Subject: Driverless tug for our parts carts

Hello,

We run parts carts in nine assembly plants and want a low, two-way driverless tug that follows the 30 mm magnetic tape and 125 kHz tags already on our floors. It drives under a cart, hooks on by itself and tows it, in either direction without turning round. We need 200 a year.

The carts weigh up to 300 kg laden and are 1,200 mm long; the tug may not stick out. Their castors leave 600 mm clear, and the underside is 310 mm up. Two lengthwise rails, flared at the ends, have inner faces 520 mm apart and lower edges 255 mm above the floor; in bends they push sideways with up to 200 N. In the middle hangs a catch plate, 280 to 300 mm up, with a 34 mm hole for a 30 mm pin. The tug never stops exactly under it. At other times it carries 100 kg on top instead.

Speed is 35 m/min. It must start a laden cart on our 2 degree ramps. The concrete is uneven by up to 8 mm and swept daily, but dusty in places. A shift is 8 hours, on 24 V like our other vehicles. People share the aisles, so ISO 3691-4 applies.

We repair the tugs ourselves, with hand tools. One person should swap a battery within five minutes, and roll a dead tug out of the aisle. Ends get knocked and wheels wear, so both must come off without stripping the vehicle. Our lift tables take 120 kg.

We are aiming at €7,000 each. We understand that you have the usual machine, sheet-metal, welding and paint shops, and suppliers for castings, forgings, mouldings, extrusions, gears, springs, rubber, printed parts and circuit boards.

Regards,
Fleet maintenance

**Design reasoning**

**What the cart asks of the wheels**

I take 2% rolling drag. On the ramp a 300 kg cart then drags with 300 × 9.81 × (0.035 + 0.02) = 162 N, and I design the coupling for twice that, 325 N. My first estimate of the tug's own mass is 95 kg, but the pieces add up to about 109 kg, so I use the heavier figure. The train needs 220 N to climb steadily. Starting there at 0.3 m/s² would take another 409 kg × 0.3 m/s² = 123 N, 343 N in all, and the wheels would slip on dust. So with a cart on the pin the control board must let the drivers start at only 0.05 m/s², which adds 20 N: 240 N in all. That limit isn't in the model yet.

**Two driven wheels, off centre**

One steered drive wheel would need 240 / 0.4 = 600 N on a single tyre to start on dust, plus a slewing ring and a steering motor. Two fixed wheels that steer by their difference in speed need neither, and can run either way. Four bought swivel castors carry the rest.

The best place for the axle would be under the pin. But two gear motors back to back leave only 30 mm between their brakes, and the pin's guide is 45 mm across. So the axle sits 160 mm ahead of the pin. Batteries stand on both sides of the pin, with most of the electrics behind. The deck is 250 mm up.

**Grip on an uneven floor**

Rigid wheels among four castors would hang free over an 8 mm hollow. Each drive wheel therefore slides 10 mm up and down, on two hardened 16 mm rods with ball bushes. Two springs of 1.82 N/mm, shortened by 57 mm, give 207 N; the module's own weight adds 126 N. Two wheels at 333 N grip with 400 N at a friction of 0.6, and with 365 N when both drop 8 mm.

More preload would lift the nose. About the rear castors the tug's weight holds it down with 1,066 N × 0.397 m, and the drive wheels lift with 666 N × 0.490 m, which leaves 97 N m. Starting on the ramp takes 177 N × 0.29 m + 43 N × 0.125 m = 57, but a full-grip stop down it, rear end first, already takes 101. A 20 mm steel plate under the front castor shelf provides 70 of those 97 N m, so it stays. The deck is aluminium: 4.2 kg against 12.2 kg in steel, which would use most of the room up to 120 kg.

**Drive modules**

A 180 mm wheel does 35 m/min at 62 rpm. Starting on the ramp takes 240 N × 0.09 m / 2 = 10.8 N m a wheel; the 200 W motor with its 50:1 gearbox gives 27 N m.

Separate axle bearings would cost money and width. Instead the axle runs in the gearbox's hollow shaft, which is rated for 1,250 N at 67 mm from its face; the wheel's middle is at 68 mm. If one wheel lifts a side of the laden tug, with the castors trailing straight, it carries about (2,050 N × 157 + 333 N × 60) / 374 = 910 N, since the other wheel's springs push against it. The 51 mm overhang then loads each ball bush with about 430 N, against 774 N allowed. The carrier is milled from steel, with both bush bores made in one set-up. The rubber tread is moulded onto a turned steel wheel.

**Hooking on without stopping exactly**

A pin driven rigidly upward would hit the catch plate whenever the tug stops short. So a spring raises the pin and a motor only pulls it down. The pin presses on the plate from below and snaps up when the hole arrives. A worm gear motor turns a crank whose roller pushes a plate on the pin down by 55 mm, flush with the deck. At half stroke the spring, less the pin's weight, takes (82 − 9) N × 28.5 mm = 2.1 N m, of 7 N m rated. With the cart still leaning on the pin I estimate 5.6 N m, to be tested.

The pin is 30 mm, case-hardened and chromed, in two plain bushes 72 mm apart. With 325 N at 290 mm above the floor, the upper bush sees 325 × 132 / 72 = 596 N, or 1 MPa.

Eight acetal rollers of 44 mm on the deck's edges keep the cart in line. They leave 2 mm to each rail.

**A frame without tooling**

At 200 a year a cast frame would not repay its pattern and machining. Its main plates, laser-cut from steel and mostly 3 mm thick, plug together by tabs and slots, so they locate themselves for welding. The castor shelves are 8 mm, so that M8 castor screws find enough thread without nuts. Brackets are cut and bent, the suspension's bars milled, posts and caps turned. The one plastic housing, over the control board, is printed in nylon.

**Ends that get knocked**

Each nose is 2 mm sheet, rolled at the corners, with an extruded aluminium rail and a pressure-sensitive edge in front. Five screws release it together with its bumper. A hinged control panel, held by two more, opens its top and gives access to three of the five and to the leads.

The edge alone cannot stop the train. Laser scanners at both ends would take too much of €7,000, so each nose has a self-testing infrared area sensor with a 0.7 m field. Down the ramp the brakes leave (400 + 80 − 140) N / 409 kg = 0.83 m/s². The train stops in 205 mm, after 76 mm of reaction: 281 mm. A safety relay drops two contactors in series and closes the brakes.

**Power and cables**

Towing on the level takes 80 N × 0.583 m/s = 47 W at the wheels. With losses, electronics and the stops in a shift I reckon on 100 W on average, so 800 Wh a shift. Two 12.8 V, 40 Ah packs in series hold 1,024 Wh. One 24 V pack of that size would weigh nearly 12 kg and lie where the pin stands; each of the two weighs 5.8 kg and slides out of its own side door. The drivers' power cables run along one side of the pin and most signal cables along the other, through grommets. Sprung motors and hinged panels have slack loops.

**Assembly and repair**

The frame is welded, tapped and painted. Then come castors, pin unit, drive modules, wheels, electrics, noses, batteries, and last the deck with its rollers, on eight screws. A wheel comes off outward through its arch by six screws. A lever in the right side opens both brakes without power.

**Check against the brief**

- Height under the cart: met, 277 of 310 mm over the rollers with the pin down and the antenna folded.
- Width: met, 533 of 600 mm over the bumper's ends. Length: met, 1,008 of 1,200 mm.
- Mass: met by estimate, 109 of 120 kg, or about 119 with the steel that the nose still needs; to be weighed.
- Speed, both directions, 24 V: met, 62 rpm at the wheels of 70 at most.
- Tape and tags: a tape sensor at each end and a 125 kHz reader are drawn; reading yours is to be tested.
- Starting 300 kg on the ramp: met by calculation on a clean floor, not shown on dust, at 0.05 m/s², which takes 220 + 20 = 240 N. A clean floor with a friction of 0.6 gives 400 N of grip, or 365 N in a hollow. Dust with a friction of 0.4 gives 266 N, or 243 N in a hollow, which leaves only 3 N to spare; at 0.3 m/s² the wheels would slip there. The price is 12 s to full speed, about 5 s lost at each start with a cart. The friction is to be tested; below 0.4 the wheels need more preload, and the nose more weight to match. Until then, stops should not be placed on ramps.
- 100 kg on top: met, about 13 MPa in the deck if the load is spread evenly, and it yields at about 240. The cart sensor's rim stands 1.5 mm proud, so loads should bridge it.
- Hooking on, and entering the rails with 2 mm a side: to be tested.
- 200 N from the rails: to be tested.
- 8 hours: not shown yet. About 920 Wh can be used, enough for 115 W on average against the 100 W I reckon on; to be tested on a real loop. A higher draw needs larger packs.
- ISO 3691-4: to be assessed, above all the infrared sensors. A towed cart's ends reach 96 mm beyond the bumpers and 142 mm beyond the sensors, which would leave 358 mm of a 0.5 m field. That would cover the 281 mm stop on a clean ramp, but not the 410 mm or so that it takes on dust. The field is therefore set to 0.7 m, since 142 + 410 = 552 mm and a dusty hollow adds about 45 mm; the price is that the tug stops more often in tight aisles.
- Battery swap in five minutes, rolling a dead tug: to be tested.
- Ends and wheels off with hand tools: met, seven screws an end with its panel, six a wheel.
- €7,000: not costed; parts and labour must be priced before release. The gearbox-borne wheels, infrared sensors, bought castors and untooled frame serve it.

One more weak spot: the preload screws can add 18 N a wheel, which cuts the hold-down moment to 79 N m. With both drive wheels on an 8 mm rise as well, it loses another 58 N × 0.49 m = 28 N m. The 51 N m left are less than the 57 that the heaviest cart takes to start on a ramp, so the nose may then lift. A full-grip stop down the ramp, rear end first, takes 293 N × 0.29 m + 128 N × 0.125 m = 101 N m, and lifts it slightly even at the normal preload. With the added preload and the rise, the wheels grip with 456 N, and such a stop takes 334 N × 0.29 m + 143 N × 0.125 m = 115 N m. So before release the nose needs more steel, clear of the swivelling castors, to hold at least another 115 − 51 = 64 N m: about 9.5 kg of the 11 kg left.

design.py (build123d, millimetres) builds the pieces and their assembly, and ends with product, the parts list, where each made piece names the folder of its shop programs. Its other words: bodies: what moves as one, the first standing still; joins: how the copies of a body hold; joints: a tree, each at 0 in the pose drawn; stops: copies that meet at the end of a range; couples: gears, screws, belts and cables; followers: pushed along until they touch; rolls: how it runs on the floor; springs: their two ends; cables: drawn only; order: each copy with the way it comes from, and how far; show: about six seconds of the product at work; along: threaded on before the wire is fixed; carries: the load of its use; yearly: how many are made in a year; spec: the ratings, loads, sizes and flows of such a product; drives: what moves each axis; tools: tool points with their payload; tolerances: datums, sizes and fits that matter, by piece. Part 1 of 4:

FILE: design.py
"""Low-profile two-way magnetic tape AGV: differential drive, sprung wheels, tow pin, guide rollers."""

import math

from build123d import *


LOW = (Align.CENTER, Align.CENTER, Align.MIN)
HIGH = (Align.CENTER, Align.CENTER, Align.MAX)
UP, DOWN, BACK, FRONT, RIGHT, LEFT = (0, 0, 1), (0, 0, -1), (1, 0, 0), (-1, 0, 0), (0, 1, 0), (0, -1, 0)
SIDES = (-1, 1)  # left, right; front, back
CLEAR = {3: 3.4, 4: 4.5, 5: 5.5, 6: 6.6, 8: 9}  # clearance holes, ISO 273 medium
WIDE = 7  # for M6 where a weld lies between the two holes, ISO 273 coarse
CLINCH_HOLE, CLINCH_NUT = {3: 4.2, 4: 5.4, 5: 6.4, 6: 8.7}, {3: (6.3, 1.5), 4: (7.9, 2), 5: (8.7, 2), 6: (11, 4)}  # self-clinching nuts: hole; across, high
PITCH = {3: 0.5, 4: 0.7, 5: 0.8, 6: 1, 8: 1.25}
SINK = 2.24  # head of an ISO 10642 screw over its thread
LEAD, BEVEL = 0.5, 1  # lead-in chamfers of seats and shaft ends; the larger also breaks outer edges


def mirrored(*points):
    """The points and their images across y = 0."""
    return [(x, s * y) for x, y in points for s in (SIDES if y else (1,))]


# Swivel castor, as sold
CASTOR_D = 75  # wheel diameter
CASTOR_W = 25  # tread width
CASTOR_H = 100  # total height, floor to plate top
CASTOR_PL = 77  # plate length
CASTOR_PW = 67  # plate width
CASTOR_PT = 2.5  # plate thickness
CASTOR_HX = 61.5  # bolt holes apart, along the plate's length
CASTOR_HY = 51.5  # bolt holes apart, along its width
CASTOR_HOLE = 8.2  # bolt hole
CASTOR_OFF = 30  # axle behind the swivel axis
CASTOR_HUB = 32  # hub length, between the fork's legs
CASTOR_AXLE = 8  # axle bolt
CASTOR_T = 2.5  # fork sheet thickness
CASTOR_RACE = 50  # diameter of the swivel bearing
CASTOR_RH = 9  # height of the swivel bearing

# Wrapped plain bush to ISO 3547, as sold
PIN_BUSH_BORE = 30  # shaft diameter, f7
PIN_BUSH_OD = 34  # housing bore, H7
PIN_BUSH_L = 20  # length

# Linear ball bush, as sold
BUSH_D = 28  # outer diameter
BUSH_L = 37  # length
BUSH_SPAN = 26.5  # over the retaining ring grooves
BUSH_RING = 1.6  # groove width
BUSH_ROOT = 27  # groove diameter

# Worm gear motor, as sold
WORM_BOX_L = 82  # gearbox length
WORM_BOX_W = 58  # gearbox width
WORM_BOX_H = 30  # gearbox height
WORM_END = 29  # from the shaft to the gearbox's far end
WORM_MOTOR = 40  # motor diameter
WORM_MOTOR_L = 70  # motor length
WORM_SHAFT = 12  # output shaft's diameter
WORM_OUT = 15  # shaft beyond the mounting face
WORM_IN = 27  # shaft behind it
WORM_KEY = 4  # key to DIN 6885 B, wide and high
WORM_KEY_L = 10  # its length
WORM_KEY_SHAFT = 2.5  # depth of the shaft's keyway
WORM_KEY_HUB = 1.8  # depth of a hub's keyway
WORM_BOSS = 20  # diameter of the bush round the shaft
WORM_BOSS_H = 1  # height of that bush
WORM_HX = 48  # fixing holes, along the gearbox
WORM_HY = 44  # fixing holes, across
WORM_SCREW = 4  # fixing thread, metric coarse
WORM_DEEP = 6  # depth of the thread

# Emergency stop button, as sold
STOP_D = 22  # threaded body in the hole
STOP_COLLAR = 29.5  # collar diameter
STOP_COLLAR_H = 11  # collar height
STOP_HEAD = 40  # mushroom head diameter
STOP_HEAD_H = 19  # head height
STOP_RISE = 39  # head's top above the panel
STOP_TRAVEL = 5  # travel to the latch
STOP_MAX_PANEL = 5  # thickest panel
STOP_NUT_H = 6  # fixing ring height
STOP_DEEP = 47  # depth behind the panel's front
STOP_BLOCK_W = 10  # width of one contact block
STOP_BLOCK_L = 38  # length of the contact blocks
STOP_BLOCKS = 2  # contact blocks side by side
STOP_SCREW = 5.5  # head of a terminal screw, turned from behind

# Body
HALF_L, HALF_W, FLOOR, DECK_Z, DECK_T = 310, 250, 25, 250, 5
WALL_T, BASE_T, TOP_T = 3, 3, 6
INNER_W, BASE_Z = HALF_W - WALL_T, FLOOR + BASE_T
TOP_Z = DECK_Z - DECK_T - TOP_T
DECK_SCREWS = mirrored((-85, 0), (-85, 197), (-50, 233), (210, 209))
PILLAR_AT, CART_SENSOR_AT = (-50, 0), (98, 0)
BASE_L, BASE_WAIST = 250, 185  # the base is cut back beside the wheels
DRIVE_WALL_X, REAR_WALL_X, BAY_Y = -64, 198, 89  # bulkheads and battery walls
BAY_X = DRIVE_WALL_X + WALL_T
BAY_MID = (BAY_X + REAR_WALL_X) / 2
RAIL_Y, DRIVE_RAIL_Y, CROSS_W, END_W, EAR_R, NUT_NOTCH = 215, 180, 11, 18, 12, 17  # members of the top frame
PORTAL_Z = 217  # head of the opening in each end bulkhead
LANE_Y, LANE_Z, FEED_Y, FEED_LOW = 65, 78, 182, 62  # cable ways through the bulkheads
GROMMET_HOLE, GROMMET_BORE = 40, 32
TENON, TENON_PLAY, TENON_SHORT = 12, 0.2, 0.5  # tabs and slots locate the frame's plates for welding
TENON_Y, FOOT_TENON_Y, BAY_TENON, SIDE_TENONS = 130, INNER_W - TENON / 2, 90, (-54, 220)

# Castors and their shelves
CASTOR_X, CASTOR_Y = 360, 157
CASTOR_HOLES = mirrored((-CASTOR_HX / 2, CASTOR_HY / 2), (CASTOR_HX / 2, CASTOR_HY / 2))
SHELF_T, SHELF_TIP, SHELF_STEP, LOBE_X, LOBE_Y = 8, 378, 262, 405, (88, 200)
SHELF_Z = CASTOR_H + SHELF_T
SHELF_CASTOR_TAPS = [(CASTOR_X + x, s * CASTOR_Y + y) for s in SIDES for x, y in CASTOR_HOLES]
SHELF_WINDOW = (274, 332, 100)  # lightens the rear shelf: from x, to x, half width

# A plate under each shelf closes the nose from below: thin at the rear, and at the front the weight that lets the wheels grip
PAN_T, WEIGHT_T, PAN_X, PAN_GAP, WELD_ROOM, PAN_PLAY, PAN_R = 1.5, 20, 266, 2, 4, 3, 5
WEIGHT_SCREWS = mirrored((285, 210), (392, 101))
PAN_SCREWS = WEIGHT_SCREWS + mirrored((276, 115))
PAN_HOLE, PAN_BORE, TAPE_LEAD, EDGE_LEAD_IN = 16, 12, (392, -14), 24  # the leads of tape sensor and safety edge rise through it

# Noses; x runs outward from the middle of the vehicle
SKIN_T, NOSE_R, NOSE_X, NOSE_SLOPE = 2, 135, 323, 26
NOSE_Y = HALF_W - NOSE_R
NOSE_IN, NOSE_TIP = NOSE_R - SKIN_T, NOSE_X + NOSE_R
SIN, COS, TAN = (f(math.radians(NOSE_SLOPE)) for f in (math.sin, math.cos, math.tan))
SLOPE = Plane((NOSE_X, 0, DECK_Z), (COS, 0, -SIN), (SIN, 0, COS))  # its x runs down the slope
FLANGE_H, FLANGE_SCREWS, FLANGE_HOLE, NOSE_WASHER = 32, mirrored((229, 0), (229, 110)), 9, (15, 5.3, 2)  # z, y; the holes leave 2 of play each way
BOW_T, BOW_H, BOW_Z, BOW_WRAP = 5, 30, 41, 60
EYE_Y, EYE_Z, EYE_D, EYE_HOLE = 95, 118, 18, 18.3
SONAR_ANGLE, SONAR_Z, SONAR_HOLE = 44, 155, 22.5
IR_Z, IR_WINDOW, IR_SCREWS = 153, (30, 13), 22
SKIRT_ANGLE, SKIRT_SLOT, RAIL_ANGLE, RAIL_SCREW_Y, LEAD_Y, LEAD_HOLE = 80, 3, 40, 95, 48, 8
PAN_LEADS = [TAPE_LEAD, (NOSE_TIP - EDGE_LEAD_IN, LEAD_Y)]
LUG_LAP, LUG_WRAP, LUG_GAP = 30, 2 * (90 - SKIRT_ANGLE), WALL_T - SKIN_T  # each lug runs clear of the nose's wall and curls in to touch it at the skirt screw
LUG_R = NOSE_IN - LUG_GAP / (1 - math.sin(math.radians(SKIRT_ANGLE)))
LUG_X = NOSE_X + (NOSE_IN - LUG_R) * math.cos(math.radians(SKIRT_ANGLE))
LUG_L = LUG_X - HALF_L + LUG_LAP
BUMPER_WRAP, EDGE_WRAP, RAIL_DEEP, RAIL_H, RAIL_WALL, RAIL_MOUTH, BUMPER_OUT = 56, 51, 20, 28, 2, 16, 46

# Control panels, in the plane of the slope
PANEL_FROM, PANEL_TO, PANEL_Y, PANEL_GAP, PANEL_HOLE = 14, 133, 148, 0.5, 22.3
PANEL_SCREWS, PANEL_STOP, PANEL_STOP_EDGE, PANEL_OPEN = mirrored((20, 141)), (22, 22, 4), 5, 120
PANEL_HINGES = mirrored((PANEL_TO + PANEL_GAP, 118))
STOP_AT, START_AT, BUZZER_AT, PILOT_AT, PILOT_HOLE = (94, 124), (45, 115), (94, -96), (105, 22), 8.2
HALT_AT, KEY_AT, CHARGE_AT = (START_AT[0], -START_AT[1]), (94, -104), (94, -135)
SCREEN_AT, SCREEN, SCREEN_CUT = (68, 5), (92, 160), (82, 150)
RADIO_AT, RADIO_SPAN = (60, -23), 112
ANTENNA_AT, ANTENNA_HOLE, ANTENNA_H, ANTENNA_L, ANTENNA_TURN = (66, -186), 6.5, 30, 84, 124
HANDLE_AT, HANDLE_SPAN, HANDLE_H, HANDLE_D = (38, 218), 52, 14, 8
HINGE_L, HINGE_W, HINGE_T, HINGE_K, HINGE_HEEL, HINGE_HOLES = 30, 24, 2, 6, 4.2, mirrored((7.7, 9))

# Battery doors
DOOR_FROM, DOOR_TO, DOOR_SILL, DOOR_HEAD, DOOR_GAP, DOOR_R = -47, 171, 33, 232, 1, 4
DOOR_PIVOT, DOOR_HINGES = DOOR_TO - DOOR_GAP / 2, (68, 214)
LATCH_AT, LATCH_PLATE, LATCH_DROP, LATCH_PLAY = (-22, 188), (68, 42), 14, 0.3
DOOR_STOP, DOOR_STOP_AT = (16, 50), (DOOR_FROM - 2, 110)

# Batteries
BATTERY, BATTERY_X, BATTERY_Y = (195, 110, 170), 62.5, 151
GRIP_SPAN, GRIP_OUT, GRIP_D, GRIP_H = 120, 27, 10, 140  # the handle on each pack's front
RUNNER_W, RUNNER_H, RUNNER_LIP, RUNNER_TOP, RUNNER_TAP_Z, RUNNER_SCREWS = 30, 19, 6, 25, 12, 35
BATTERY_Z, BATTERY_OUT = BASE_Z + RUNNER_H, BATTERY_Y + BATTERY[1] / 2
BATTERY_PLAY, RUNNER_SET = 0.4, 1.5  # the runners are set to the battery in slots
RUNNER_X = BATTERY[0] / 2 + BATTERY_PLAY + RUNNER_LIP - RUNNER_W / 2
RUNNER_AT = [(BATTERY_X + e * RUNNER_X, s * BATTERY_Y) for s in SIDES for e in SIDES]
RUNNER_HOLES = [(x, y + e * RUNNER_SCREWS) for x, y in RUNNER_AT for e in SIDES]
PAD, PAD_R, PAD_Z = (30, 120, 6), 3, 65
HOLD_GAP, HOLD_W, BAY_WINDOW, BAY_WINDOW_Z = 2, 40, (190, 120), 145
HOLD_Z = BATTERY_Z + BATTERY[2] + HOLD_GAP
CLAMP_BAR, CLAMP_EDGE = (204, 46), 6.5
CLAMP_Z = BASE_Z + RUNNER_TAP_Z - CLAMP_EDGE + CLAMP_BAR[1] / 2
LEDGE, LEDGE_Z, LEDGE_PLAY = (60, 8, 5), 68, 2  # the top of each pack's hold-down ledge lies under the edge of a window in its clamp bar
PLUG_Z, SOCKET, SHROUD, SHROUD_CATCH, PLUG_CAP, PLUG_ARM = 135, (40, 2), (14, 22, 12), (0.5, 8, 2), (32, 24), 30

# Guide rollers
ROLLER_AT = mirrored((-295, 236), (-190, 236), (190, 236), (295, 236))
ROLLER_D, ROLLER_H, ROLLER_EDGE, ROLLER_LIFT, ROLLER_CAP_D, ROLLER_TOP = 44, 21, 1.5, 2, 37, 27
ROLLER_BEARING, POST_D, POST_H, POST_PILOT, ROLLER_LIP_D, CAP_T = (10, 30, 9), 16, 10, 4, 25, 3
ROLLER_BORE = ROLLER_BEARING[1] - 0.08  # the acetal grips the bearing
ROLLER_SEAT = POST_H + ROLLER_BEARING[2] - ROLLER_LIFT
CAP_H = ROLLER_TOP - POST_H - ROLLER_BEARING[2]

# Drive wheels; U is the distance from the centre line
AXLE_X, WHEEL_D, WHEEL_W, WHEEL_U, ARCH_R = -160, 180, 50, 192, 98
AXLE_Z, RIM_D, RIM_BORE, DISH, TREAD_R = WHEEL_D / 2, 150, 134, 3, 4
HUB_D, HUB_RECESS, HUB_WASHER, WHEEL_PCD = 52, (28, 5), (23, 8.4, 4), 74  # DIN 6340 washer
HUB_U, HUB_FLANGE, HUB_L, WHEEL_HOLLOW = 212, (92, 10), 30, 96
WHEEL_BOX_H, AXLE_SLOT = TOP_Z - FLOOR, 34
WHEEL_WEB = HUB_U + HUB_FLANGE[1] - WHEEL_U
WHEEL_BOLTS = [(WHEEL_PCD / 2 * math.cos(a), WHEEL_PCD / 2 * math.sin(a)) for a in (k * math.pi / 3 for k in range(6))]

# Drive modules
AXLE_D, COLLAR_D, SLIP, AXLE_SLIP, AXLE_SHORT = 20, 30, 0.03, 0.02, 1  # each end of the axle stops short, so that its washer clamps
KEY, KEY_U, KEY_SHAFT, KEY_HUB = (20, 6), (130, 224.5), 3.5, 2.8  # DIN 6885 A 6 x 6 x 20
CARRIER_U, CARRIER_T, CARRIER_L, CARRIER_LOW, CARRIER_HIGH, CARRIER_R = 149, 34, 148, -35, 50, 2
SPIGOT_D, SPIGOT_SEAT, COLLAR_HOLE = 56, 4, 33  # the narrow gap round the collar keeps grit from the gearbox's seal
GEAR_SCREWS, GEAR_SCREW_SEAT = mirrored((-32, 24), (32, 24)), (11, 10)
GEAR_W, GEAR_T, GEAR_OFFSET, OUTPUT_L, MOTOR_L, BRAKE_D, BRAKE_L = 90, 55, 87, 57, 50, 56, 29
MOTOR_U = CARRIER_U - GEAR_T
AXLE_U, COLLAR_U, AXLE_END = MOTOR_U + AXLE_SHORT, MOTOR_U + OUTPUT_L, HUB_U + HUB_L - HUB_RECESS[1] - AXLE_SHORT
ROD_U, ROD_X, ROD_D, ROD_SEAT, ROD_END, TRAVEL = CARRIER_U + CARRIER_T / 2, 55, 16, 4, 4.5, 10
BUSH_SEAT, BUSH_PROUD = BUSH_D + SLIP, 3  # the ball bushes are bonded in an F7 bore; the upper ones centre the springs
ROD_FLOAT, ROD_SCREW_SEAT = 0.5, (12, 4)  # the front rod's seats are slots: its screws are tightened last, with the carrier on the rods
FOOT_SET, HEAD_SET = 1.5, 1  # slots in base and bulkhead let the slide be screwed down unstrained
BAR_W, BAR_T, HEAD_BAR_Z, FOOT_SCREWS, BAR_END_SCREWS, LIMIT_HOLE = 30, 12, 198, 30, 8, 10
BAR_REACH = DRIVE_WALL_X - AXLE_X
ROD_Z = BASE_Z + BAR_T - ROD_SEAT
ROD_L = HEAD_BAR_Z + ROD_SEAT - ROD_Z
CARRIER_Z = AXLE_Z + CARRIER_HIGH
SPRING_BAR_T, SPRING_BAR_HOLES, JACK_X, JACK_L, JACK_GAP = 8, (17, 22), 30, 30, 6  # holes for a rod and the bump rubber; two screws set the preload, 5 either way
SPRING_BAR_Z = HEAD_BAR_Z - JACK_GAP - SPRING_BAR_T
WHEEL_SPRING = {"wire": 2.5, "outer": 34, "active_coils": 7, "free_length": 101, "fitted_length": SPRING_BAR_Z - CARRIER_Z}
LIMIT_L, LIMIT_SEAT, TAP_DEEP, THIN_NUT = 100, (18, 4), 12, 4
ENTERS = {"runner end": 9, "runner foot": 9, "bulkhead": 13, "axle": 13, "spring rod": 9}  # how far screws go into blind threads
BUMP_D, BUMP_BORE, BUMP_L = 20, 7.5, HEAD_BAR_Z - TRAVEL - CARRIER_Z - THIN_NUT
BUMP_ROOM = 6  # the axle's slot runs on above the travel, so that the bump rubber can give
FOOT_HOLES = mirrored((AXLE_X - FOOT_SCREWS, ROD_U), (AXLE_X + FOOT_SCREWS, ROD_U))
HEAD_BAR_HOLES = [(s * ROD_U + e * BAR_END_SCREWS, HEAD_BAR_Z + BAR_T / 2) for s in SIDES for e in SIDES]

# Hand release of both brakes, on the right-hand side
RELEASE_AT, RELEASE_BOX, RELEASE_DROP, RELEASE_SPAN, RELEASE_SPINDLE, RELEASE_HANDLE, RELEASE_TURN = (-284, 196), (56, 36, 24), 10, 44, 10, (56, 16, 8), 90
RELEASE_SCREWS = [(RELEASE_AT[0], RELEASE_AT[1] - RELEASE_DROP + e * RELEASE_SPAN / 2) for e in SIDES]
LEVER_L, LEVER_W, LEVER_T, LEVER_PIVOT, LEVER_TURN, SHEATH_STOP, CABLE_OUT = 33, 10, 5, 8, 30, 42, 3.5

# Tow pin
PIN_D, STROKE, PIN_TIP = PIN_BUSH_BORE, 55, 3
PIN_GROUND = PIN_D - 0.05  # its chrome brings it to 29.97, the middle of f7
PIN_TOP = DECK_Z + STROKE

# Tow pin unit
PIN_Z, PIN_NECK, PIN_NECK_L, PIN_BORE, PIN_DEEP, PIN_CLIP = 131, 25, 12, 17, 160, (23.9, 1.3, 1.2)  # DIN 471 25
BUSH_PRESS = 0.045  # of each wrapped bush in its H7 seat
FOLLOWER_T, FOLLOWER_X, FOLLOWER_Y, TAB_W, TAB_Y, TAB_PLAY = 6, 36, (-44.5, 35.5), 12, -58, 0.5
NECK_R, NECK_SINK, FOLLOWER_PLAY, SWITCH_GAP = 0.8, PIN_NECK + 2, 0.3, 1
FOLLOWER_Z = PIN_Z + PIN_NECK_L - FOLLOWER_PLAY - FOLLOWER_T
CAM_D, CAM_W, CAM_CLEAR, CRANK_T, CRANK_W, CRANK_SCREW = 16, 11, 2, 10, 26, (4, 6)  # the buffer stops the rising pin clear of the roller
THROW = (STROKE + CAM_CLEAR) / 2
KEY_FLOOR = WORM_SHAFT / 2 - WORM_KEY_SHAFT
CRANK_Z = FOLLOWER_Z + FOLLOWER_T + CAM_CLEAR + CAM_D / 2 - THROW
HEAD_Z, HEAD_T, HEAD_Y, HEAD_X, HEAD_R = 213, 16, 48, 45, 4
HEAD_SIDE_X, HEAD_END_Y, HEAD_MID = 30, 25, HEAD_Z + HEAD_T / 2
GUIDE_D, GUIDE_FLANGE, GUIDE_PCD, GUIDE_SEAT = 45, (74, 11), 60, (11, 6.5)
GUIDE_HOLES = [(GUIDE_PCD / 2 * math.cos(a), GUIDE_PCD / 2 * math.sin(a)) for a in (math.radians(45 + 90 * k) for k in range(4))]
BUFFER, WIPER = (44, 32, 5), (46, 30, 6)  # outside, bore, thickness
GUIDE_Z, GUIDE_TOP = FOLLOWER_Z + FOLLOWER_T + BUFFER[2], HEAD_Z + HEAD_T + GUIDE_FLANGE[1]
GUIDE_L = GUIDE_TOP - GUIDE_Z
CHEEK_T, CHEEK_H, CHEEK_FOOT, CHEEK_SCREW = 4, 202, 32, 22
CHEEK_Y = HEAD_Y + CHEEK_T
CRANK_Y = HEAD_Y - 1 - CRANK_T
CHEEK_HOLES = mirrored((-HEAD_SIDE_X, CHEEK_Y - CHEEK_SCREW), (HEAD_SIDE_X, CHEEK_Y - CHEEK_SCREW))
WORM_HOLES = mirrored(*[(WORM_END - WORM_BOX_L / 2 + e * WORM_HX / 2, WORM_HY / 2) for e in SIDES])
SWITCH_AT = [(24, FOLLOWER_Z + FOLLOWER_T / 2 - drop) for drop in (0, STROKE)]
SUPPORT_D, SUPPORT_Z, STEM_D, STEM_L = 16, 140, 11, 60
PIN_SPRING = {"wire": 1.8, "outer": 15.8, "active_coils": 42, "free_length": 211, "fitted_length": PIN_Z + PIN_DEEP - SUPPORT_Z}

# Sensors and electrics
TAG_READER, TAG_SCREWS, TAG_WINDOW, TAG_SPACER = (70, 90, 18), 52, (140, 124), (160, 156, 5)  # no steel lies within 25 of the reader
SPACER_SCREWS = mirrored((-60, 70), (60, 70))
SPACER_TAPS = [(AXLE_X + x, y) for x, y in SPACER_SCREWS]
IR_BODY = (62, 36, 40)
BRACKET_X, BRACKET_T, BRACKET_W, BRACKET_TOP, BRACKET_LOW = 372, 3, 140, 32, 36
BRACKET_SCREWS = mirrored((BRACKET_X - 20, 56))
TAPE_SENSOR, TAPE_Z, TAPE_SCREWS = (25, 170, 36), 28, mirrored((52, 55))
DRIVER, DRIVER_AT, DRIVER_SPAN = (80, 116, 34), (336, 128), 126
BOX, BOX_X, BOX_SPAN = (44, 72, 30), 345, 82
DRIVER_TAPS = [(DRIVER_AT[0], s * DRIVER_AT[1] + e * DRIVER_SPAN / 2) for s in SIDES for e in SIDES]
BOX_TAPS = mirrored((BOX_X, BOX_SPAN / 2))
PLATE, PLATE_Z, PLATE_STANDOFF, PLATE_HOLES = (424, 104, 3), 164, 10, mirrored((-205, 44), (205, 44))
PLATE_X = REAR_WALL_X + WALL_T + PLATE_STANDOFF
DIN_L, DIN_AT, DIN_SCREWS, MODULE_H = 236, -87, 90, 88
MODULES = {"stop": (8, 40), "fuse": (18, 70), "contactor": (36, 68), "limiter": (18, 70), "terminals": (20, 52), "converter": (32, 76), "relay": (22.5, 78)}  # width, depth
MODULE_ROW = ["stop", "fuse", "contactor", "contactor", "limiter", "fuse", "terminals", "fuse", "converter", "relay", "stop"]
MODULE_Y = [DIN_AT - DIN_L / 2 + 0.3 + sum(MODULES[m][0] + 0.1 for m in MODULE_ROW[:k]) + MODULES[kind][0] / 2 for k, kind in enumerate(MODULE_ROW)]
BOARD, BOARD_R, BOARD_AT, BOARD_STANDOFF, BOARD_HOLES = (160, 100, 1.6), 3, 116, 12, mirrored((-75, 45), (0, 45), (75, 45))
BOARD_X = PLATE_X + BOARD_STANDOFF
PLUG_PITCH, PLUG_W, PLUG_H, PLUG_WIRES = 3.81, 7.2, 20, 13
POLES = {2: "Two", 4: "Four", 6: "Six", 8: "Eight", 16: "Sixteen"}
BOARD_PLUGS = {"J1": (2, -62, 36), "J2": (16, -45, -36), "J3": (16, 44, 36), "J4": (2, 37, -36), "J5": (8, 59.5, -36), "J6": (6, 0, -36), "J7": (4, -38, 36), "J8": (4, 22.5, -36), "J9": (6, -4, 36)}  # poles, x, y
COVER_T, COVER_GAP, COVER_LID, COVER_RIDGE, COVER_BOSS, PLUG_ROOM = 1.5, 0.5, 9, (60, 15), 7, 1.2  # the lid lies under the leads; the ridge (wide, high) clears the tall parts


def at(origin, z=UP, x=None):
    """A place with its z, and if given its x, along these directions."""
    return Location(Plane(origin, x_dir=x, z_dir=z))


def on_wall(angle, z, out=0.0, y=None):
    """A place on the nose wall, facing outward: so many degrees round a corner, or at y on the flat front."""
    c, s = math.cos(math.radians(angle)), math.sin(math.radians(angle))
    centre = math.copysign(NOSE_Y, angle) if y is None else y
    return at((NOSE_X + (NOSE_R + out) * c, centre + (NOSE_R + out) * s, z), (c, s, 0), (-s, c, 0))


def on_slope(point, out=0.0, turn=0):
    return Location(SLOPE) * Location((*point, out), (0, 0, turn))


def rail_screws(out=0.0):
    return [*(on_wall(s * RAIL_ANGLE, BOW_Z, out) for s in SIDES), *(on_wall(0, BOW_Z, out, y) for y in (-RAIL_SCREW_Y, 0, RAIL_SCREW_Y))]


def skirt_screws(out=0.0):
    return [on_wall(s * SKIRT_ANGLE, BOW_Z, out) for s in SIDES]


def hinge_holes(centres, leaf):
    """The screw holes of one leaf, -1 or 1, of each hinge."""
    return [(x + leaf * a, y + b) for x, y in centres for a, b in HINGE_HOLES]


def holes(points, d):
    """Round holes in the sketch at hand."""
    with Locations(*points):
        Circle(d / 2, mode=Mode.SUBTRACT)


def runner_slots(points):
    """Slots along x for the screws of the battery runners, in the sketch at hand."""
    with Locations(*points):
        SlotCenterToCenter(2 * RUNNER_SET, CLEAR[5], mode=Mode.SUBTRACT)


def window(x0, x1, y0, y1, r):
    """A round-cornered opening in the sketch at hand."""
    with Locations(((x0 + x1) / 2, (y0 + y1) / 2)):
        RectangleRounded(abs(x1 - x0), abs(y1 - y0), r, mode=Mode.SUBTRACT)


def tenons(points, out, turn=0):
    """Tabs that stand out so far from these points on the edge of the sketch at hand."""
    with Locations(*points):
        Rectangle(TENON, 2 * out, rotation=turn)


def mortises(points, t, turn=0):
    """Slots, or at an edge notches, for the tabs of a plate of thickness t, in the sketch at hand."""
    with Locations(*points):
        Rectangle(TENON + TENON_PLAY, t + TENON_PLAY, rotation=turn, mode=Mode.SUBTRACT)


def bores(places, d, deep):
    """Holes in the part at hand, each from its place inward."""
    with Locations(*places):
        Cylinder(d / 2, deep, align=HIGH, mode=Mode.SUBTRACT)


def sinks(places, d, mouth):
    """90 degree countersinks in the part at hand."""
    with Locations(*places):
        Cone(d / 2, mouth / 2, (mouth - d) / 2, align=HIGH, mode=Mode.SUBTRACT)


def tap_depths(size, deep=TAP_DEEP):
    """How deep a blind hole is tapped and drilled for a screw that enters so far."""
    return deep + 2 * PITCH[size], deep + 5 * PITCH[size]


def taps(places, size, deep=TAP_DEEP):
    """Blind tapped holes in the part at hand."""
    threaded, drilled = tap_depths(size, deep)
    bores(places, size, threaded)
    bores(places, size - PITCH[size], drilled)


def section(points):
    """The half section (r, z) of a turned piece."""
    with BuildSketch(Plane.XZ) as half:
        Polygon(*points, align=None)
    return half.sketch


def angle_section(leg, foot, t, r):
    """A right-angle bend on the YZ plane: its heel at the origin, the leg along z, the foot along y."""
    with BuildSketch(Plane.YZ) as bent:
        Polygon((0, 0), (foot, 0), (foot, t), (t, t), (t, leg), (0, leg), align=None)
        fillet(bent.vertices().sort_by_distance((0, 0))[0], r + t)
        fillet(bent.vertices().sort_by_distance((t, t))[0], r)
    return bent.sketch


def bow_plan(outer, t, start):
    """A band that follows the nose in plan, from x = start on both sides."""
    with BuildSketch() as band:
        for r, mode in ((outer, Mode.ADD), (outer - t, Mode.SUBTRACT)):
            with Locations((NOSE_X - NOSE_TIP, 0)):
                RectangleRounded(2 * (NOSE_TIP + r), 2 * (NOSE_Y + r), r, mode=mode)
        with Locations((start, 0)):
            Rectangle(4 * NOSE_TIP, 4 * HALF_W, align=(Align.MAX, Align.CENTER), mode=Mode.SUBTRACT)
    return band.sketch


def round_the_nose(outline, wrap):
    """A section, drawn outward from the wall and up from z = 0, run across the front and round both corners."""
    with BuildPart() as run:
        extrude(Plane((NOSE_TIP, NOSE_Y, 0), BACK, LEFT) * outline, amount=2 * NOSE_Y)
        for s in SIDES:
            revolve(Plane((NOSE_TIP, s * NOSE_Y, 0), BACK, LEFT) * outline, Axis((NOSE_X, s * NOSE_Y, 0), (0, 0, s)), wrap)
    return run.part


# The welded frame: MIG fillets, powder-coated as one


def make_base_plate():
    with BuildPart() as base:
        with BuildSketch():
            half = [(-BASE_L, BASE_WAIST), (DRIVE_WALL_X, BASE_WAIST), (DRIVE_WALL_X, INNER_W), (BASE_L, INNER_W)]
            Polygon(*[(x, -y) for x, y in half], *half[::-1], align=None)
            with Locations((AXLE_X, 0)):
                RectangleRounded(*TAG_WINDOW, 6, mode=Mode.SUBTRACT)  # the tag reader looks through here
            holes([*CHEEK_HOLES, (0, 0)], WIDE)
            with Locations(*FOOT_HOLES):
                SlotCenterToCenter(2 * FOOT_SET, WIDE, mode=Mode.SUBTRACT)
            runner_slots(RUNNER_HOLES)
            holes(SPACER_TAPS, 4)
            tenons(mirrored((-BASE_L, TENON_Y), (BASE_L, TENON_Y)), WALL_T, 90)
            tenons(mirrored(*[(x, INNER_W) for x in SIDE_TENONS]), WALL_T)
            mortises(mirrored(*[(x + WALL_T / 2, TENON_Y) for x in (DRIVE_WALL_X, REAR_WALL_X)]), WALL_T, 90)
            mortises(mirrored(*[(BAY_MID + e * BAY_TENON, BAY_Y + WALL_T / 2) for e in SIDES]), WALL_T)
        extrude(amount=BASE_T)
    return base.part


def make_side_plate():
    with BuildPart() as side:
        with BuildSketch():
            with Locations((0, FLOOR)):
                Rectangle(2 * HALF_L, DECK_Z - DECK_T - FLOOR, align=(Align.CENTER, Align.MIN))
            holes([(AXLE_X, AXLE_Z)], 2 * ARCH_R)
            window(DOOR_FROM, DOOR_TO, DOOR_SILL, DOOR_HEAD, DOOR_R)
            holes(hinge_holes([(DOOR_PIVOT, z) for z in DOOR_HINGES], 1), 3)
            mortises([(x, FLOOR + BASE_T / 2) for x in SIDE_TENONS], BASE_T)
        extrude(amount=WALL_T)
    return side.part


def make_right_side_plate():  # carries the brake release
    with BuildPart() as side:
        add(make_side_plate())
        bores([(*RELEASE_AT, WALL_T)], RELEASE_SPINDLE + 1, WALL_T)
        bores([(x, z, WALL_T) for x, z in RELEASE_SCREWS], CLEAR[4], WALL_T)
        sinks([at((x, z, 0), DOWN) for x, z in RELEASE_SCREWS], CLEAR[4], 4 * SINK)
    return side.part


def bulkhead_blank(low, foot_y, foot_t):
    with Locations((0, low)):
        Rectangle(2 * INNER_W, TOP_Z - low, align=(Align.CENTER, Align.MIN))
    tenons([(s * foot_y, low) for s in SIDES], foot_t - TENON_SHORT)
    tenons([(s * TENON_Y, TOP_Z) for s in SIDES], TOP_T - TENON_SHORT)


def make_drive_bulkhead():
    with BuildPart() as wall:
        with BuildSketch():
            bulkhead_blank(BASE_Z, TENON_Y, BASE_T)
            for s in SIDES:
                window(s * 106, s * 176, 56, 182, 15)
            window(-66, 66, 122, 194, 15)
            holes([(s * LANE_Y, LANE_Z) for s in SIDES], GROMMET_HOLE)
            holes([(s * HEAD_END_Y, HEAD_MID) for s in SIDES], WIDE)
            with Locations(*HEAD_BAR_HOLES):
                SlotCenterToCenter(2 * HEAD_SET, WIDE, rotation=90, mode=Mode.SUBTRACT)
        extrude(amount=WALL_T)
    return wall.part


def make_rear_bulkhead():
    with BuildPart() as wall:
        with BuildSketch():
            bulkhead_blank(BASE_Z, TENON_Y, BASE_T)
            for s in SIDES:
                window(s * 106, s * 188, 98, 210, 15)
            window(-76, 76, 114, 210, 15)
            holes([(s * y, z) for y, z in ((LANE_Y, LANE_Z), (FEED_Y, FEED_LOW)) for s in SIDES], GROMMET_HOLE)
            holes([(y, PLATE_Z + z) for y, z in PLATE_HOLES], CLINCH_HOLE[4])
        extrude(amount=WALL_T)
    return wall.part


def make_end_bulkhead():
    with BuildPart() as wall:
        with BuildSketch() as portal:
            bulkhead_blank(SHELF_Z, FOOT_TENON_Y, SHELF_T)
            with Locations((0, PORTAL_Z)):
                Rectangle(2 * RAIL_Y, PORTAL_Z, align=(Align.CENTER, Align.MAX), mode=Mode.SUBTRACT)
            fillet(portal.vertices().filter_by_position(Axis.Y, PORTAL_Z - 1, PORTAL_Z + 1), WALL_T)
            holes([(y, z) for z, y in FLANGE_SCREWS], CLINCH_HOLE[5])
        extrude(amount=WALL_T)
    return wall.part


def make_battery_wall():  # its flange keeps the battery from jumping
    leg = HOLD_Z + WALL_T - BASE_Z
    with BuildPart() as wall:
        extrude(angle_section(leg, HOLD_W, WALL_T, WALL_T), amount=REAR_WALL_X - BAY_MID, both=True)
        with BuildSketch(Plane.XZ):
            tenons([(e * BAY_TENON, leg) for e in SIDES], BASE_T - TENON_SHORT)
        extrude(amount=-WALL_T)
        with BuildSketch(Plane.XZ):
            with Locations((0, HOLD_Z + WALL_T - BAY_WINDOW_Z)):
                RectangleRounded(*BAY_WINDOW, 15)
        extrude(amount=-WALL_T, mode=Mode.SUBTRACT)
    return wall.part


def wheel_box(side):
    """Walls a drive wheel off from the slides and the electrics; x runs up the left box and down the right one."""
    with BuildPart() as box:
        extrude(angle_section(SHELF_STEP + DRIVE_WALL_X, INNER_W - BASE_WAIST, WALL_T, WALL_T), amount=WHEEL_BOX_H / 2, both=True)
        with BuildSketch(Plane.XZ):
            with Locations((side * (FLOOR + WHEEL_BOX_H / 2 - AXLE_Z - BUMP_ROOM / 2), SHELF_STEP + AXLE_X)):
                SlotCenterToCenter(2 * TRAVEL + BUMP_ROOM, AXLE_SLOT)  # the carrier covers it
        extrude(amount=-WALL_T, mode=Mode.SUBTRACT)
    return box.part


def make_left_wheel_box():
    return wheel_box(-1)


def make_right_wheel_box():
    return wheel_box(1)


def riser(half_width):
    with BuildPart() as step:
        with BuildSketch():
            with Locations((0, FLOOR)):
                Rectangle(2 * half_width, CASTOR_H - FLOOR, align=(Align.CENTER, Align.MIN))
            tenons([(s * TENON_Y, CASTOR_H) for s in SIDES], SHELF_T - TENON_SHORT)
            mortises([(s * TENON_Y, FLOOR + BASE_T / 2) for s in SIDES], BASE_T)
        extrude(amount=WALL_T)
    return step.part


def make_riser():  # between the wheel boxes
    return riser(BASE_WAIST)


def make_rear_riser():  # from side to side: it shuts the electrical bay
    return riser(INNER_W)


def shelf_blank(root):
    """The sketch at hand becomes a shelf whose inner edge runs through these points."""
    half = [*root, (HALF_L, INNER_W), (HALF_L, RAIL_Y), (LOBE_X, LOBE_Y[1]), (LOBE_X, LOBE_Y[0]), (SHELF_TIP, LOBE_Y[0])]
    plan = Polygon(*[(x, -y) for x, y in half], *half[::-1], align=None)
    fillet(plan.vertices().filter_by_position(Axis.X, SHELF_TIP - 1, LOBE_X + 1), SHELF_T)
    mortises(mirrored((BASE_L + WALL_T / 2, TENON_Y), (HALF_L - WALL_T / 2, FOOT_TENON_Y)), WALL_T, 90)
    holes(SHELF_CASTOR_TAPS, 8)
    holes([*BOX_TAPS, *BRACKET_SCREWS], 4)


def make_castor_shelf():  # notched for the wheel boxes
    with BuildPart() as shelf:
        with BuildSketch():
            shelf_blank([(BASE_L, BASE_WAIST), (SHELF_STEP, BASE_WAIST), (SHELF_STEP, INNER_W)])
            holes(WEIGHT_SCREWS, 8)
            holes(DRIVER_TAPS, 4)
        extrude(amount=SHELF_T)
    return shelf.part


def make_rear_shelf():
    with BuildPart() as shelf:
        with BuildSketch():
            shelf_blank([(BASE_L, INNER_W)])
            window(*SHELF_WINDOW[:2], -SHELF_WINDOW[2], SHELF_WINDOW[2], SHELF_T)
            holes(PAN_SCREWS, 4)
        extrude(amount=SHELF_T)
    return shelf.part


def make_nose_lug():  # welded inside the side plate; the nose's skirt is screwed to it
    screw = math.radians(SKIRT_ANGLE)
    with BuildPart() as lug:
        with BuildSketch(Plane.YZ) as strip:
            with Locations((LUG_R - WALL_T / 2, 0)):
                Rectangle(WALL_T, BOW_H)
        extrude(amount=-LUG_L)
        revolve(strip.sketch, Axis((0, 0, 0), DOWN), LUG_WRAP)
        bores([at((LUG_R * math.cos(screw), LUG_R * math.sin(screw), 0), (math.cos(screw), math.sin(screw), 0))], 5, 2 * WALL_T)
    return lug.part


def make_top_frame():
    with BuildPart() as top:
        with BuildSketch() as plan:
            Rectangle(2 * HALF_L, 2 * INNER_W)
            window(END_W - HALF_L, BAY_X - CROSS_W, -DRIVE_RAIL_Y, DRIVE_RAIL_Y, 4)
            window(BAY_X, REAR_WALL_X + WALL_T - CROSS_W, -RAIL_Y, RAIL_Y, 4)
            window(REAR_WALL_X + WALL_T, HALF_L - END_W, -RAIL_Y, RAIL_Y, 4)
            for x, y in DECK_SCREWS:
                if abs(y) < (DRIVE_RAIL_Y if x < BAY_X else RAIL_Y):  # an ear for each screw that misses the rails
                    with Locations((x, y + math.copysign(EAR_R, y) * bool(y))):
                        RectangleRounded(2 * EAR_R + 8, 4 * EAR_R, 8)
            holes(DECK_SCREWS, 6)
            with Locations(*[(x, y + math.copysign(NUT_NOTCH, y)) for x, y in ROLLER_AT]):
                SlotCenterToCenter(2 * NUT_NOTCH, NUT_NOTCH, rotation=90, mode=Mode.SUBTRACT)  # the rollers and their nuts lift off with the deck
            mortises(mirrored(*[(x + WALL_T / 2, TENON_Y) for x in (-HALF_L, DRIVE_WALL_X, REAR_WALL_X, HALF_L - WALL_T)]), WALL_T, 90)
        extrude(amount=TOP_T)
    return top.part


# Under the shelves


def nose_floor():
    """The sketch at hand fills a nose in plan; the shelf covers its windows for the castors and the sensor bracket."""
    r = NOSE_IN - PAN_GAP
    RectangleRounded(2 * (NOSE_X + r), 2 * (NOSE_Y + r), r)
    with Locations((PAN_X, 0)):
        Rectangle(4 * NOSE_TIP, 4 * HALF_W, align=(Align.MAX, Align.CENTER), mode=Mode.SUBTRACT)
    for s in SIDES:
        window(0, HALF_L + WELD_ROOM, s * (INNER_W - WELD_ROOM), s * 2 * HALF_W, PAN_GAP)
        with Locations((CASTOR_X, s * CASTOR_Y)):
            RectangleRounded(CASTOR_PL + 2 * PAN_PLAY, CASTOR_PW + 2 * PAN_PLAY, PAN_R, mode=Mode.SUBTRACT)
    window(BRACKET_X - BRACKET_TOP - PAN_PLAY, BRACKET_X + PAN_PLAY, -BRACKET_W / 2 - PAN_PLAY, BRACKET_W / 2 + PAN_PLAY, PAN_R)


def make_traction_weight():
    with BuildPart() as weight:
        with BuildSketch():
            nose_floor()
            holes(WEIGHT_SCREWS, CLEAR[8])
            holes(PAN_LEADS, PAN_BORE)
        extrude(amount=WEIGHT_T)
        sinks([at((x, y, z), way) for x, y in PAN_LEADS for z, way in ((0, DOWN), (WEIGHT_T, UP))], PAN_BORE, PAN_HOLE)
    return weight.part


def make_rear_pan():
    with BuildPart() as pan:
        with BuildSketch():
            nose_floor()
            holes(PAN_SCREWS, CLEAR[4])
            holes(PAN_LEADS, PAN_HOLE)
        extrude(amount=PAN_T)
    return pan.part


# Deck, guide rollers and doors


def make_deck():
    with BuildPart() as deck:
        with BuildSketch():
            RectangleRounded(2 * HALF_L, 2 * HALF_W, 2)
            holes([(0, 0)], PIN_D + 3)
            holes([CART_SENSOR_AT], PANEL_HOLE)
            holes(ROLLER_AT, ROLLER_BEARING[0] + 0.5)
            holes([*DECK_SCREWS, PILLAR_AT], CLEAR[6])
        extrude(amount=DECK_T)
        sinks([(x, y, DECK_T) for x, y in (*DECK_SCREWS, PILLAR_AT)], CLEAR[6], 6 * SINK)
    return deck.part


def make_roller_post():
    seat, hole, top = ROLLER_BEARING[0] / 2, CLEAR[6] / 2, POST_H + ROLLER_BEARING[2] - LEAD
    with BuildPart() as post:
        revolve(section([(hole, -POST_PILOT), (seat - LEAD, -POST_PILOT), (seat, LEAD - POST_PILOT), (seat, 0), (POST_D / 2, 0), (POST_D / 2, POST_H), (seat, POST_H), (seat, top - LEAD), (seat - LEAD, top), (hole, top)]), Axis.Z)
    return post.part


def make_guide_roller():
    with BuildPart() as roller:
        Cylinder(ROLLER_D / 2, ROLLER_H, align=LOW)
        chamfer(roller.edges().filter_by(GeomType.CIRCLE), ROLLER_EDGE)
        Cylinder(ROLLER_BORE / 2, ROLLER_SEAT, align=LOW, mode=Mode.SUBTRACT)
        Cylinder(ROLLER_LIP_D / 2, ROLLER_H, align=LOW, mode=Mode.SUBTRACT)
        sinks([at((0, 0, 0), DOWN)], ROLLER_BORE, ROLLER_BORE + 2 * LEAD)
    return roller.part


def make_roller_cap():
    with BuildPart() as cap:
        with Locations((0, 0, CAP_H)):
            Cylinder(ROLLER_CAP_D / 2, CAP_T, align=HIGH)
        chamfer(cap.edges().group_by(Axis.Z)[-1], BEVEL)
        Cylinder(POST_D / 2, CAP_H, align=LOW)
        bores([(0, 0, CAP_H)], CLEAR[6], CAP_H)
        sinks([(0, 0, CAP_H)], CLEAR[6], 6 * SINK)
    return cap.part


def make_battery_door():
    low, high = DOOR_SILL + DOOR_GAP, DOOR_HEAD - DOOR_GAP
    with BuildPart() as door:
        with BuildSketch():
            with Locations(((DOOR_FROM + DOOR_TO) / 2, (low + high) / 2)):
                RectangleRounded(DOOR_TO - DOOR_FROM - 2 * DOOR_GAP, high - low, DOOR_R - DOOR_GAP)
            holes([LATCH_AT], PANEL_HOLE)
            holes(hinge_holes([(DOOR_PIVOT, z) for z in DOOR_HINGES], -1), 3)
        extrude(amount=WALL_T)
    return door.part


def make_door_stop():  # welded behind the jamb
    with BuildPart() as stop:
        with BuildSketch():
            RectangleRounded(*DOOR_STOP, 2)
        extrude(amount=WALL_T)
    return stop.part


def make_battery_runner():  # tapped at both ends, so that it serves either hand
    length = BATTERY[1]
    with BuildPart() as runner:
        Box(RUNNER_W, length, RUNNER_TOP, align=LOW)
        with Locations((-RUNNER_LIP, 0, RUNNER_H)):
            Box(RUNNER_W, length, RUNNER_TOP, align=LOW, mode=Mode.SUBTRACT)
        taps([at((0, e * length / 2, RUNNER_TAP_Z), (0, e, 0)) for e in SIDES], 5, ENTERS["runner end"])
        taps([at((0, e * RUNNER_SCREWS, 0), DOWN) for e in SIDES], 5, ENTERS["runner foot"])
    return runner.part


def make_clamp_bar():
    with BuildPart() as bar:
        with BuildSketch():
            RectangleRounded(*CLAMP_BAR, 4)
            runner_slots([(e * RUNNER_X, CLAMP_EDGE - CLAMP_BAR[1] / 2) for e in SIDES])
            top = LEDGE_Z + TENON_PLAY - CLAMP_Z
            window(-LEDGE[0] / 2 - LEDGE_PLAY, LEDGE[0] / 2 + LEDGE_PLAY, top - LEDGE[1] - LEDGE_PLAY, top, 1)
        extrude(amount=WALL_T)
    return bar.part


def make_battery_pad():  # behind each battery, squeezed by a third when the clamp bar is screwed on
    with BuildPart() as pad:
        with BuildSketch():
            RectangleRounded(*PAD[:2], PAD_R)
        extrude(amount=PAD[2])
    return pad.part


# Noses: TIG-welded, ground flush, powder-coated white


def make_nose_wall():
    """One strip, rolled at both corners; its top edge is cut square and follows the slope."""
    with BuildPart() as blank:
        extrude(Pos(0, 0, FLOOR) * bow_plan(NOSE_IN, SKIN_T, HALF_L), amount=DECK_Z - FLOOR)
        split(bisect_by=SLOPE, keep=Keep.BOTTOM)
    corners = blank.faces().filter_by(GeomType.CYLINDER).sort_by(SortBy.AREA)[-2:]
    with BuildPart() as wall:
        add([Solid.thicken(face, SKIN_T) for face in corners])
        with Locations((NOSE_X + NOSE_IN, 0, FLOOR)):
            Box(SKIN_T, 2 * NOSE_Y, DECK_Z - NOSE_IN * TAN - FLOOR, align=(Align.MIN, Align.CENTER, Align.MIN))
        with Locations(*[(HALF_L, s * (HALF_W - SKIN_T / 2), FLOOR) for s in SIDES]):
            Box(NOSE_X - HALF_L, SKIN_T, DECK_Z - FLOOR, align=(Align.MIN, Align.CENTER, Align.MIN))
        bores(rail_screws(1), WIDE, 3 * SKIN_T)
        bores([on_wall(0, BOW_Z, 0, LEAD_Y)], LEAD_HOLE + 2, SKIN_T)
        with BuildSketch(*[Plane(screw) for screw in skirt_screws(1)]):
            SlotCenterToCenter(SKIRT_SLOT, CLEAR[5])  # under the screw's head
        extrude(amount=-3 * SKIN_T, mode=Mode.SUBTRACT)
        bores([on_wall(s * SONAR_ANGLE, SONAR_Z, 1) for s in SIDES], SONAR_HOLE, 3 * SKIN_T)
        bores([on_wall(0, EYE_Z, 0, s * EYE_Y) for s in SIDES], EYE_HOLE, SKIN_T)
        with BuildSketch(Plane(on_wall(0, IR_Z, 0, 0))):
            RectangleRounded(*IR_WINDOW, 3)
            with GridLocations(2 * IR_SCREWS, 0, 2, 1):
                Circle(CLEAR[3] / 2)
        extrude(amount=-SKIN_T, mode=Mode.SUBTRACT)
    return wall.part


def make_bumper_bow():  # welded inside the nose, so that the bumper comes off with it
    with BuildSketch() as outline:
        with Locations((-SKIN_T - BOW_T / 2, BOW_Z)):
            Rectangle(BOW_T, BOW_H)
    with BuildPart() as bow:
        add(round_the_nose(outline.sketch, BOW_WRAP))
        bores(rail_screws(), 5, 3 * BOW_T)
        bores([on_wall(0, BOW_Z, 0, LEAD_Y)], LEAD_HOLE, 3 * BOW_T)
    return bow.part


def nose_top_openings(antenna):
    """What is cut from the slope, drawn in its plane."""
    with BuildSketch() as cut:
        with Locations(((PANEL_FROM + PANEL_TO) / 2, 0)):
            RectangleRounded(PANEL_TO - PANEL_FROM + 2 * PANEL_GAP, 2 * (PANEL_Y + PANEL_GAP), 3 + PANEL_GAP)
        with Locations(*[(HANDLE_AT[0] + e * HANDLE_SPAN / 2, HANDLE_AT[1]) for e in SIDES]):
            Circle(CLEAR[4] / 2)
        with Locations(*hinge_holes(PANEL_HINGES, 1)):
            Circle(CLINCH_HOLE[3] / 2)
        if antenna:
            with Locations(ANTENNA_AT):
                Circle(ANTENNA_HOLE / 2)
    return cut.sketch


def slope_outline():
    """The slope's edge, where it meets the inside of the wall."""
    with BuildSketch() as outline:
        with Locations(*mirrored((0, NOSE_Y))):
            Ellipse(NOSE_IN / COS, NOSE_IN)
        Rectangle(2 * NOSE_IN / COS, 2 * NOSE_Y)
    return outline.sketch

def nose_top(antenna):
    run, heel = NOSE_IN / COS, SKIN_T * math.tan(math.radians(NOSE_SLOPE / 2))
    with BuildPart() as top:
        with BuildSketch(Plane.XZ) as bent:
            toe = (NOSE_X + run * COS, DECK_Z - run * SIN)
            outside = [(HALF_L, DECK_Z), (NOSE_X, DECK_Z)]
            inside = [(NOSE_X - heel, DECK_Z - SKIN_T), (HALF_L + SKIN_T, DECK_Z - SKIN_T)]
            Polygon((HALF_L, DECK_Z - FLANGE_H), *outside, toe, (toe[0] - SKIN_T * SIN, toe[1] - SKIN_T * COS), *inside, (HALF_L + SKIN_T, DECK_Z - FLANGE_H), align=None)
            for corners, r in ((outside, 2 * SKIN_T), (inside, SKIN_T)):
                fillet([bent.vertices().sort_by_distance(p)[0] for p in corners], r)
        extrude(amount=NOSE_Y + NOSE_IN, both=True)
        with BuildSketch(SLOPE):
            with Locations((SKIN_T, 0)):
                Rectangle(2 * run, 2 * HALF_W, align=(Align.MIN, Align.CENTER))
            add(slope_outline(), mode=Mode.SUBTRACT)
            add(nose_top_openings(antenna))
        extrude(amount=-SKIN_T, mode=Mode.SUBTRACT)
        bores([at((HALF_L, y, z), FRONT) for z, y in FLANGE_SCREWS], FLANGE_HOLE, SKIN_T)
    return top.part


def make_front_nose_top():
    return nose_top(True)


def make_rear_nose_top():
    return nose_top(False)


def make_panel_stop():  # welded under each upper corner of the opening, clear of what the panel swings out
    offset = PANEL_STOP[0] / 2 - PANEL_STOP_EDGE
    with BuildPart() as tab:
        with BuildSketch():
            with Locations((-offset, offset)):
                RectangleRounded(*PANEL_STOP[:2], 2)
            holes([(0, 0)], 4)
        extrude(amount=PANEL_STOP[2])
    return tab.part


def panel_blank():
    with Locations(((PANEL_FROM + PANEL_TO) / 2, 0)):
        RectangleRounded(PANEL_TO - PANEL_FROM, 2 * PANEL_Y, 3)
    holes(PANEL_SCREWS, CLEAR[4])
    holes(hinge_holes(PANEL_HINGES, -1), CLINCH_HOLE[3])
    holes([STOP_AT, START_AT], PANEL_HOLE)


def make_front_panel():
    with BuildPart() as panel:
        with BuildSketch():
            panel_blank()
            holes([BUZZER_AT], PANEL_HOLE)
            holes([PILOT_AT], PILOT_HOLE)
            holes([(RADIO_AT[0], RADIO_AT[1] + e * RADIO_SPAN / 2) for e in SIDES], CLEAR[3])
        extrude(amount=SKIN_T)
    return panel.part


def make_rear_panel():
    with BuildPart() as panel:
        with BuildSketch():
            panel_blank()
            holes([HALT_AT, KEY_AT], PANEL_HOLE)
            holes([CHARGE_AT], 16.2)
            with Locations(SCREEN_AT):
                RectangleRounded(*SCREEN_CUT, 1, mode=Mode.SUBTRACT)
        extrude(amount=SKIN_T)
    return panel.part


def rail_section():
    """The extruded channel: outward from the wall, and up from its middle."""
    half, lip, mouth = RAIL_H / 2, RAIL_DEEP - RAIL_WALL, RAIL_MOUTH / 2
    upper = [(0, half), (RAIL_DEEP, half), (RAIL_DEEP, mouth), (lip, mouth), (lip, half - RAIL_WALL), (RAIL_WALL, half - RAIL_WALL)]
    return [*[(a, -b) for a, b in upper], *upper[::-1]]


def make_bumper_rail():
    with BuildSketch() as outline:
        Polygon(*rail_section(), align=None)
    with BuildPart() as rail:
        add(round_the_nose(outline.sketch, BUMPER_WRAP))
        bores([Pos(0, 0, -BOW_Z) * p for p in rail_screws(2 * RAIL_WALL)], CLEAR[6], 3 * RAIL_WALL)
        bores([on_wall(0, 0, 2 * RAIL_WALL, LEAD_Y)], LEAD_HOLE, 3 * RAIL_WALL)
    return rail.part


# Drive modules; z runs outward along the axle


def make_wheel():
    with BuildPart() as wheel:
        Cylinder(RIM_D / 2, WHEEL_W, align=LOW)
        Cylinder(WHEEL_HOLLOW / 2, WHEEL_WEB, align=LOW, mode=Mode.SUBTRACT)
        with Locations((0, 0, WHEEL_W)):
            Cone(RIM_BORE / 2 - DISH, RIM_BORE / 2, DISH, align=HIGH, mode=Mode.SUBTRACT)
        bores([(0, 0, WHEEL_W)], HUB_D, WHEEL_W)
        sinks([at((0, 0, WHEEL_WEB), DOWN)], HUB_D, HUB_D + 2 * BEVEL)
        bores([(x, y, WHEEL_W) for x, y in WHEEL_BOLTS], CLEAR[6], WHEEL_W)
    return wheel.part


def make_tread():
    with BuildPart() as tread:
        Cylinder(WHEEL_D / 2, WHEEL_W, align=LOW)
        fillet(tread.edges().filter_by(GeomType.CIRCLE), TREAD_R)
        Cylinder(RIM_D / 2, WHEEL_W, align=LOW, mode=Mode.SUBTRACT)
    return tread.part


def keyway(length):
    """A hub's keyway for the DIN 6885 key, toward +x in the part at hand."""
    Box(AXLE_D / 2 + KEY_HUB, KEY[1], length, align=(Align.MIN, Align.CENTER, Align.MIN), mode=Mode.SUBTRACT)


def make_hub():
    with BuildPart() as hub:
        Cylinder((HUB_D - SLIP) / 2, HUB_L, align=LOW)
        chamfer(hub.edges().group_by(Axis.Z)[-1], BEVEL)
        Cylinder(HUB_FLANGE[0] / 2, HUB_FLANGE[1], align=LOW)
        bores([(0, 0, HUB_L)], *HUB_RECESS)
        bores([(0, 0, HUB_L)], AXLE_D, HUB_L)
        sinks([at((0, 0, 0), DOWN)], AXLE_D, AXLE_D + 2 * LEAD)
        keyway(HUB_L)
        bores([(x, y, HUB_FLANGE[1]) for x, y in WHEEL_BOLTS], 6, HUB_FLANGE[1])
    return hub.part


def make_axle():  # it runs in the gearbox's own bearings; z is the distance from the vehicle's centre line
    seat, collar = (AXLE_D - AXLE_SLIP) / 2, COLLAR_D / 2
    with BuildPart() as axle:
        revolve(section([(0, AXLE_U), (seat - BEVEL, AXLE_U), (seat, AXLE_U + BEVEL), (seat, COLLAR_U), (collar - LEAD, COLLAR_U), (collar, COLLAR_U + LEAD),
                         (collar, HUB_U - LEAD), (collar - LEAD, HUB_U), (seat, HUB_U), (seat, AXLE_END - BEVEL), (seat - BEVEL, AXLE_END), (0, AXLE_END)]), Axis.Z)
        with BuildSketch(Plane.YZ.offset(AXLE_D / 2 - KEY_SHAFT)):
            with Locations(*[(0, u) for u in KEY_U]):
                SlotOverall(*KEY, rotation=90)
        extrude(amount=KEY[1], mode=Mode.SUBTRACT)
        taps([(0, 0, AXLE_END), at((0, 0, AXLE_U), DOWN)], 8, ENTERS["axle"])
    return axle.part


def make_carrier():
    high, low = ([at((e * ROD_X, y, CARRIER_T / 2), way) for e in SIDES] for y, way in ((CARRIER_HIGH, RIGHT), (CARRIER_LOW, LEFT)))
    with BuildPart() as carrier:
        with BuildSketch():
            with Locations((0, (CARRIER_LOW + CARRIER_HIGH) / 2)):
                RectangleRounded(CARRIER_L, CARRIER_HIGH - CARRIER_LOW, CARRIER_R)
            holes([(0, 0)], COLLAR_HOLE)
            holes(GEAR_SCREWS, CLEAR[6])
        extrude(amount=CARRIER_T)
        bores([(x, y, CARRIER_T) for x, y in GEAR_SCREWS], *GEAR_SCREW_SEAT)
        bores([at((0, 0, 0), DOWN)], SPIGOT_D, SPIGOT_SEAT)
        sinks([at((0, 0, 0), DOWN)], SPIGOT_D, SPIGOT_D + 2 * LEAD)
        sinks([(0, 0, CARRIER_T)], COLLAR_HOLE, COLLAR_HOLE + 2 * LEAD)
        bores(high, BUSH_SEAT, CARRIER_HIGH - CARRIER_LOW)
        sinks(high + low, BUSH_SEAT, BUSH_D + 2 * LEAD)
        taps([at((0, CARRIER_HIGH, CARRIER_T / 2), RIGHT)], 8)
    return carrier.part


def guide_bar(reach):
    """A bar that holds the ends of both guide rods; its seats open toward +z, and the one at -x is a slot."""
    backs = [at((e * ROD_X, 0, 0), DOWN) for e in SIDES]
    with BuildPart() as bar:
        with BuildSketch():
            with Locations(((reach - CARRIER_L / 2) / 2, 0)):
                Rectangle(reach + CARRIER_L / 2, BAR_W)
        extrude(amount=BAR_T)
        with BuildSketch(Plane.XY.offset(BAR_T)):
            with Locations((ROD_X, 0)):
                Circle(ROD_D / 2)
            with Locations((-ROD_X, 0)):
                SlotCenterToCenter(2 * ROD_FLOAT, ROD_D)
        extrude(amount=-ROD_SEAT, mode=Mode.SUBTRACT)
        chamfer(bar.faces().sort_by(Axis.Z)[-1].inner_wires().edges(), LEAD)
        bores(backs, WIDE, BAR_T)
        bores(backs, *ROD_SCREW_SEAT)
    return bar.part


def make_foot_bar():
    with BuildPart() as bar:
        add(guide_bar(CARRIER_L / 2))
        bores([(e * FOOT_SCREWS, 0, BAR_T) for e in SIDES], 6, BAR_T)
    return bar.part


def make_head_bar():
    with BuildPart() as bar:
        add(guide_bar(BAR_REACH))
        bores([(0, 0, BAR_T)], LIMIT_HOLE, BAR_T)
        bores([at((0, 0, 0), DOWN)], *LIMIT_SEAT)  # the limit nut stops here
        bores([(e * JACK_X, 0, BAR_T) for e in SIDES], 6, BAR_T)
        taps([at((BAR_REACH, e * BAR_END_SCREWS, BAR_T / 2), BACK) for e in SIDES], 6, ENTERS["bulkhead"])
    return bar.part


def make_spring_bar():  # seats both springs of a wheel on its spigots, which stand toward +z
    with BuildPart() as bar:
        Box(CARRIER_L, BAR_W, SPRING_BAR_T, align=LOW)
        with GridLocations(2 * ROD_X, 0, 2, 1):
            Cylinder(BUSH_D / 2, BAR_T, align=LOW)
        chamfer(bar.edges().group_by(Axis.Z)[-1], LEAD)
        bores([(e * ROD_X, 0, BAR_T) for e in SIDES], SPRING_BAR_HOLES[0], BAR_T)
        bores([(0, 0, BAR_T)], SPRING_BAR_HOLES[1], BAR_T)
    return bar.part


def make_guide_rod():
    with BuildPart() as rod:
        Cylinder((ROD_D - SLIP) / 2, ROD_L, align=LOW)
        chamfer(rod.edges().filter_by(GeomType.CIRCLE), LEAD)
        with Locations((0, 0, ROD_END)):
            Cylinder(ROD_D / 2, ROD_L - 2 * ROD_END, align=LOW)  # the shaft as it is sold, ground
        taps([(0, 0, ROD_L), at((0, 0, 0), DOWN)], 6)
    return rod.part
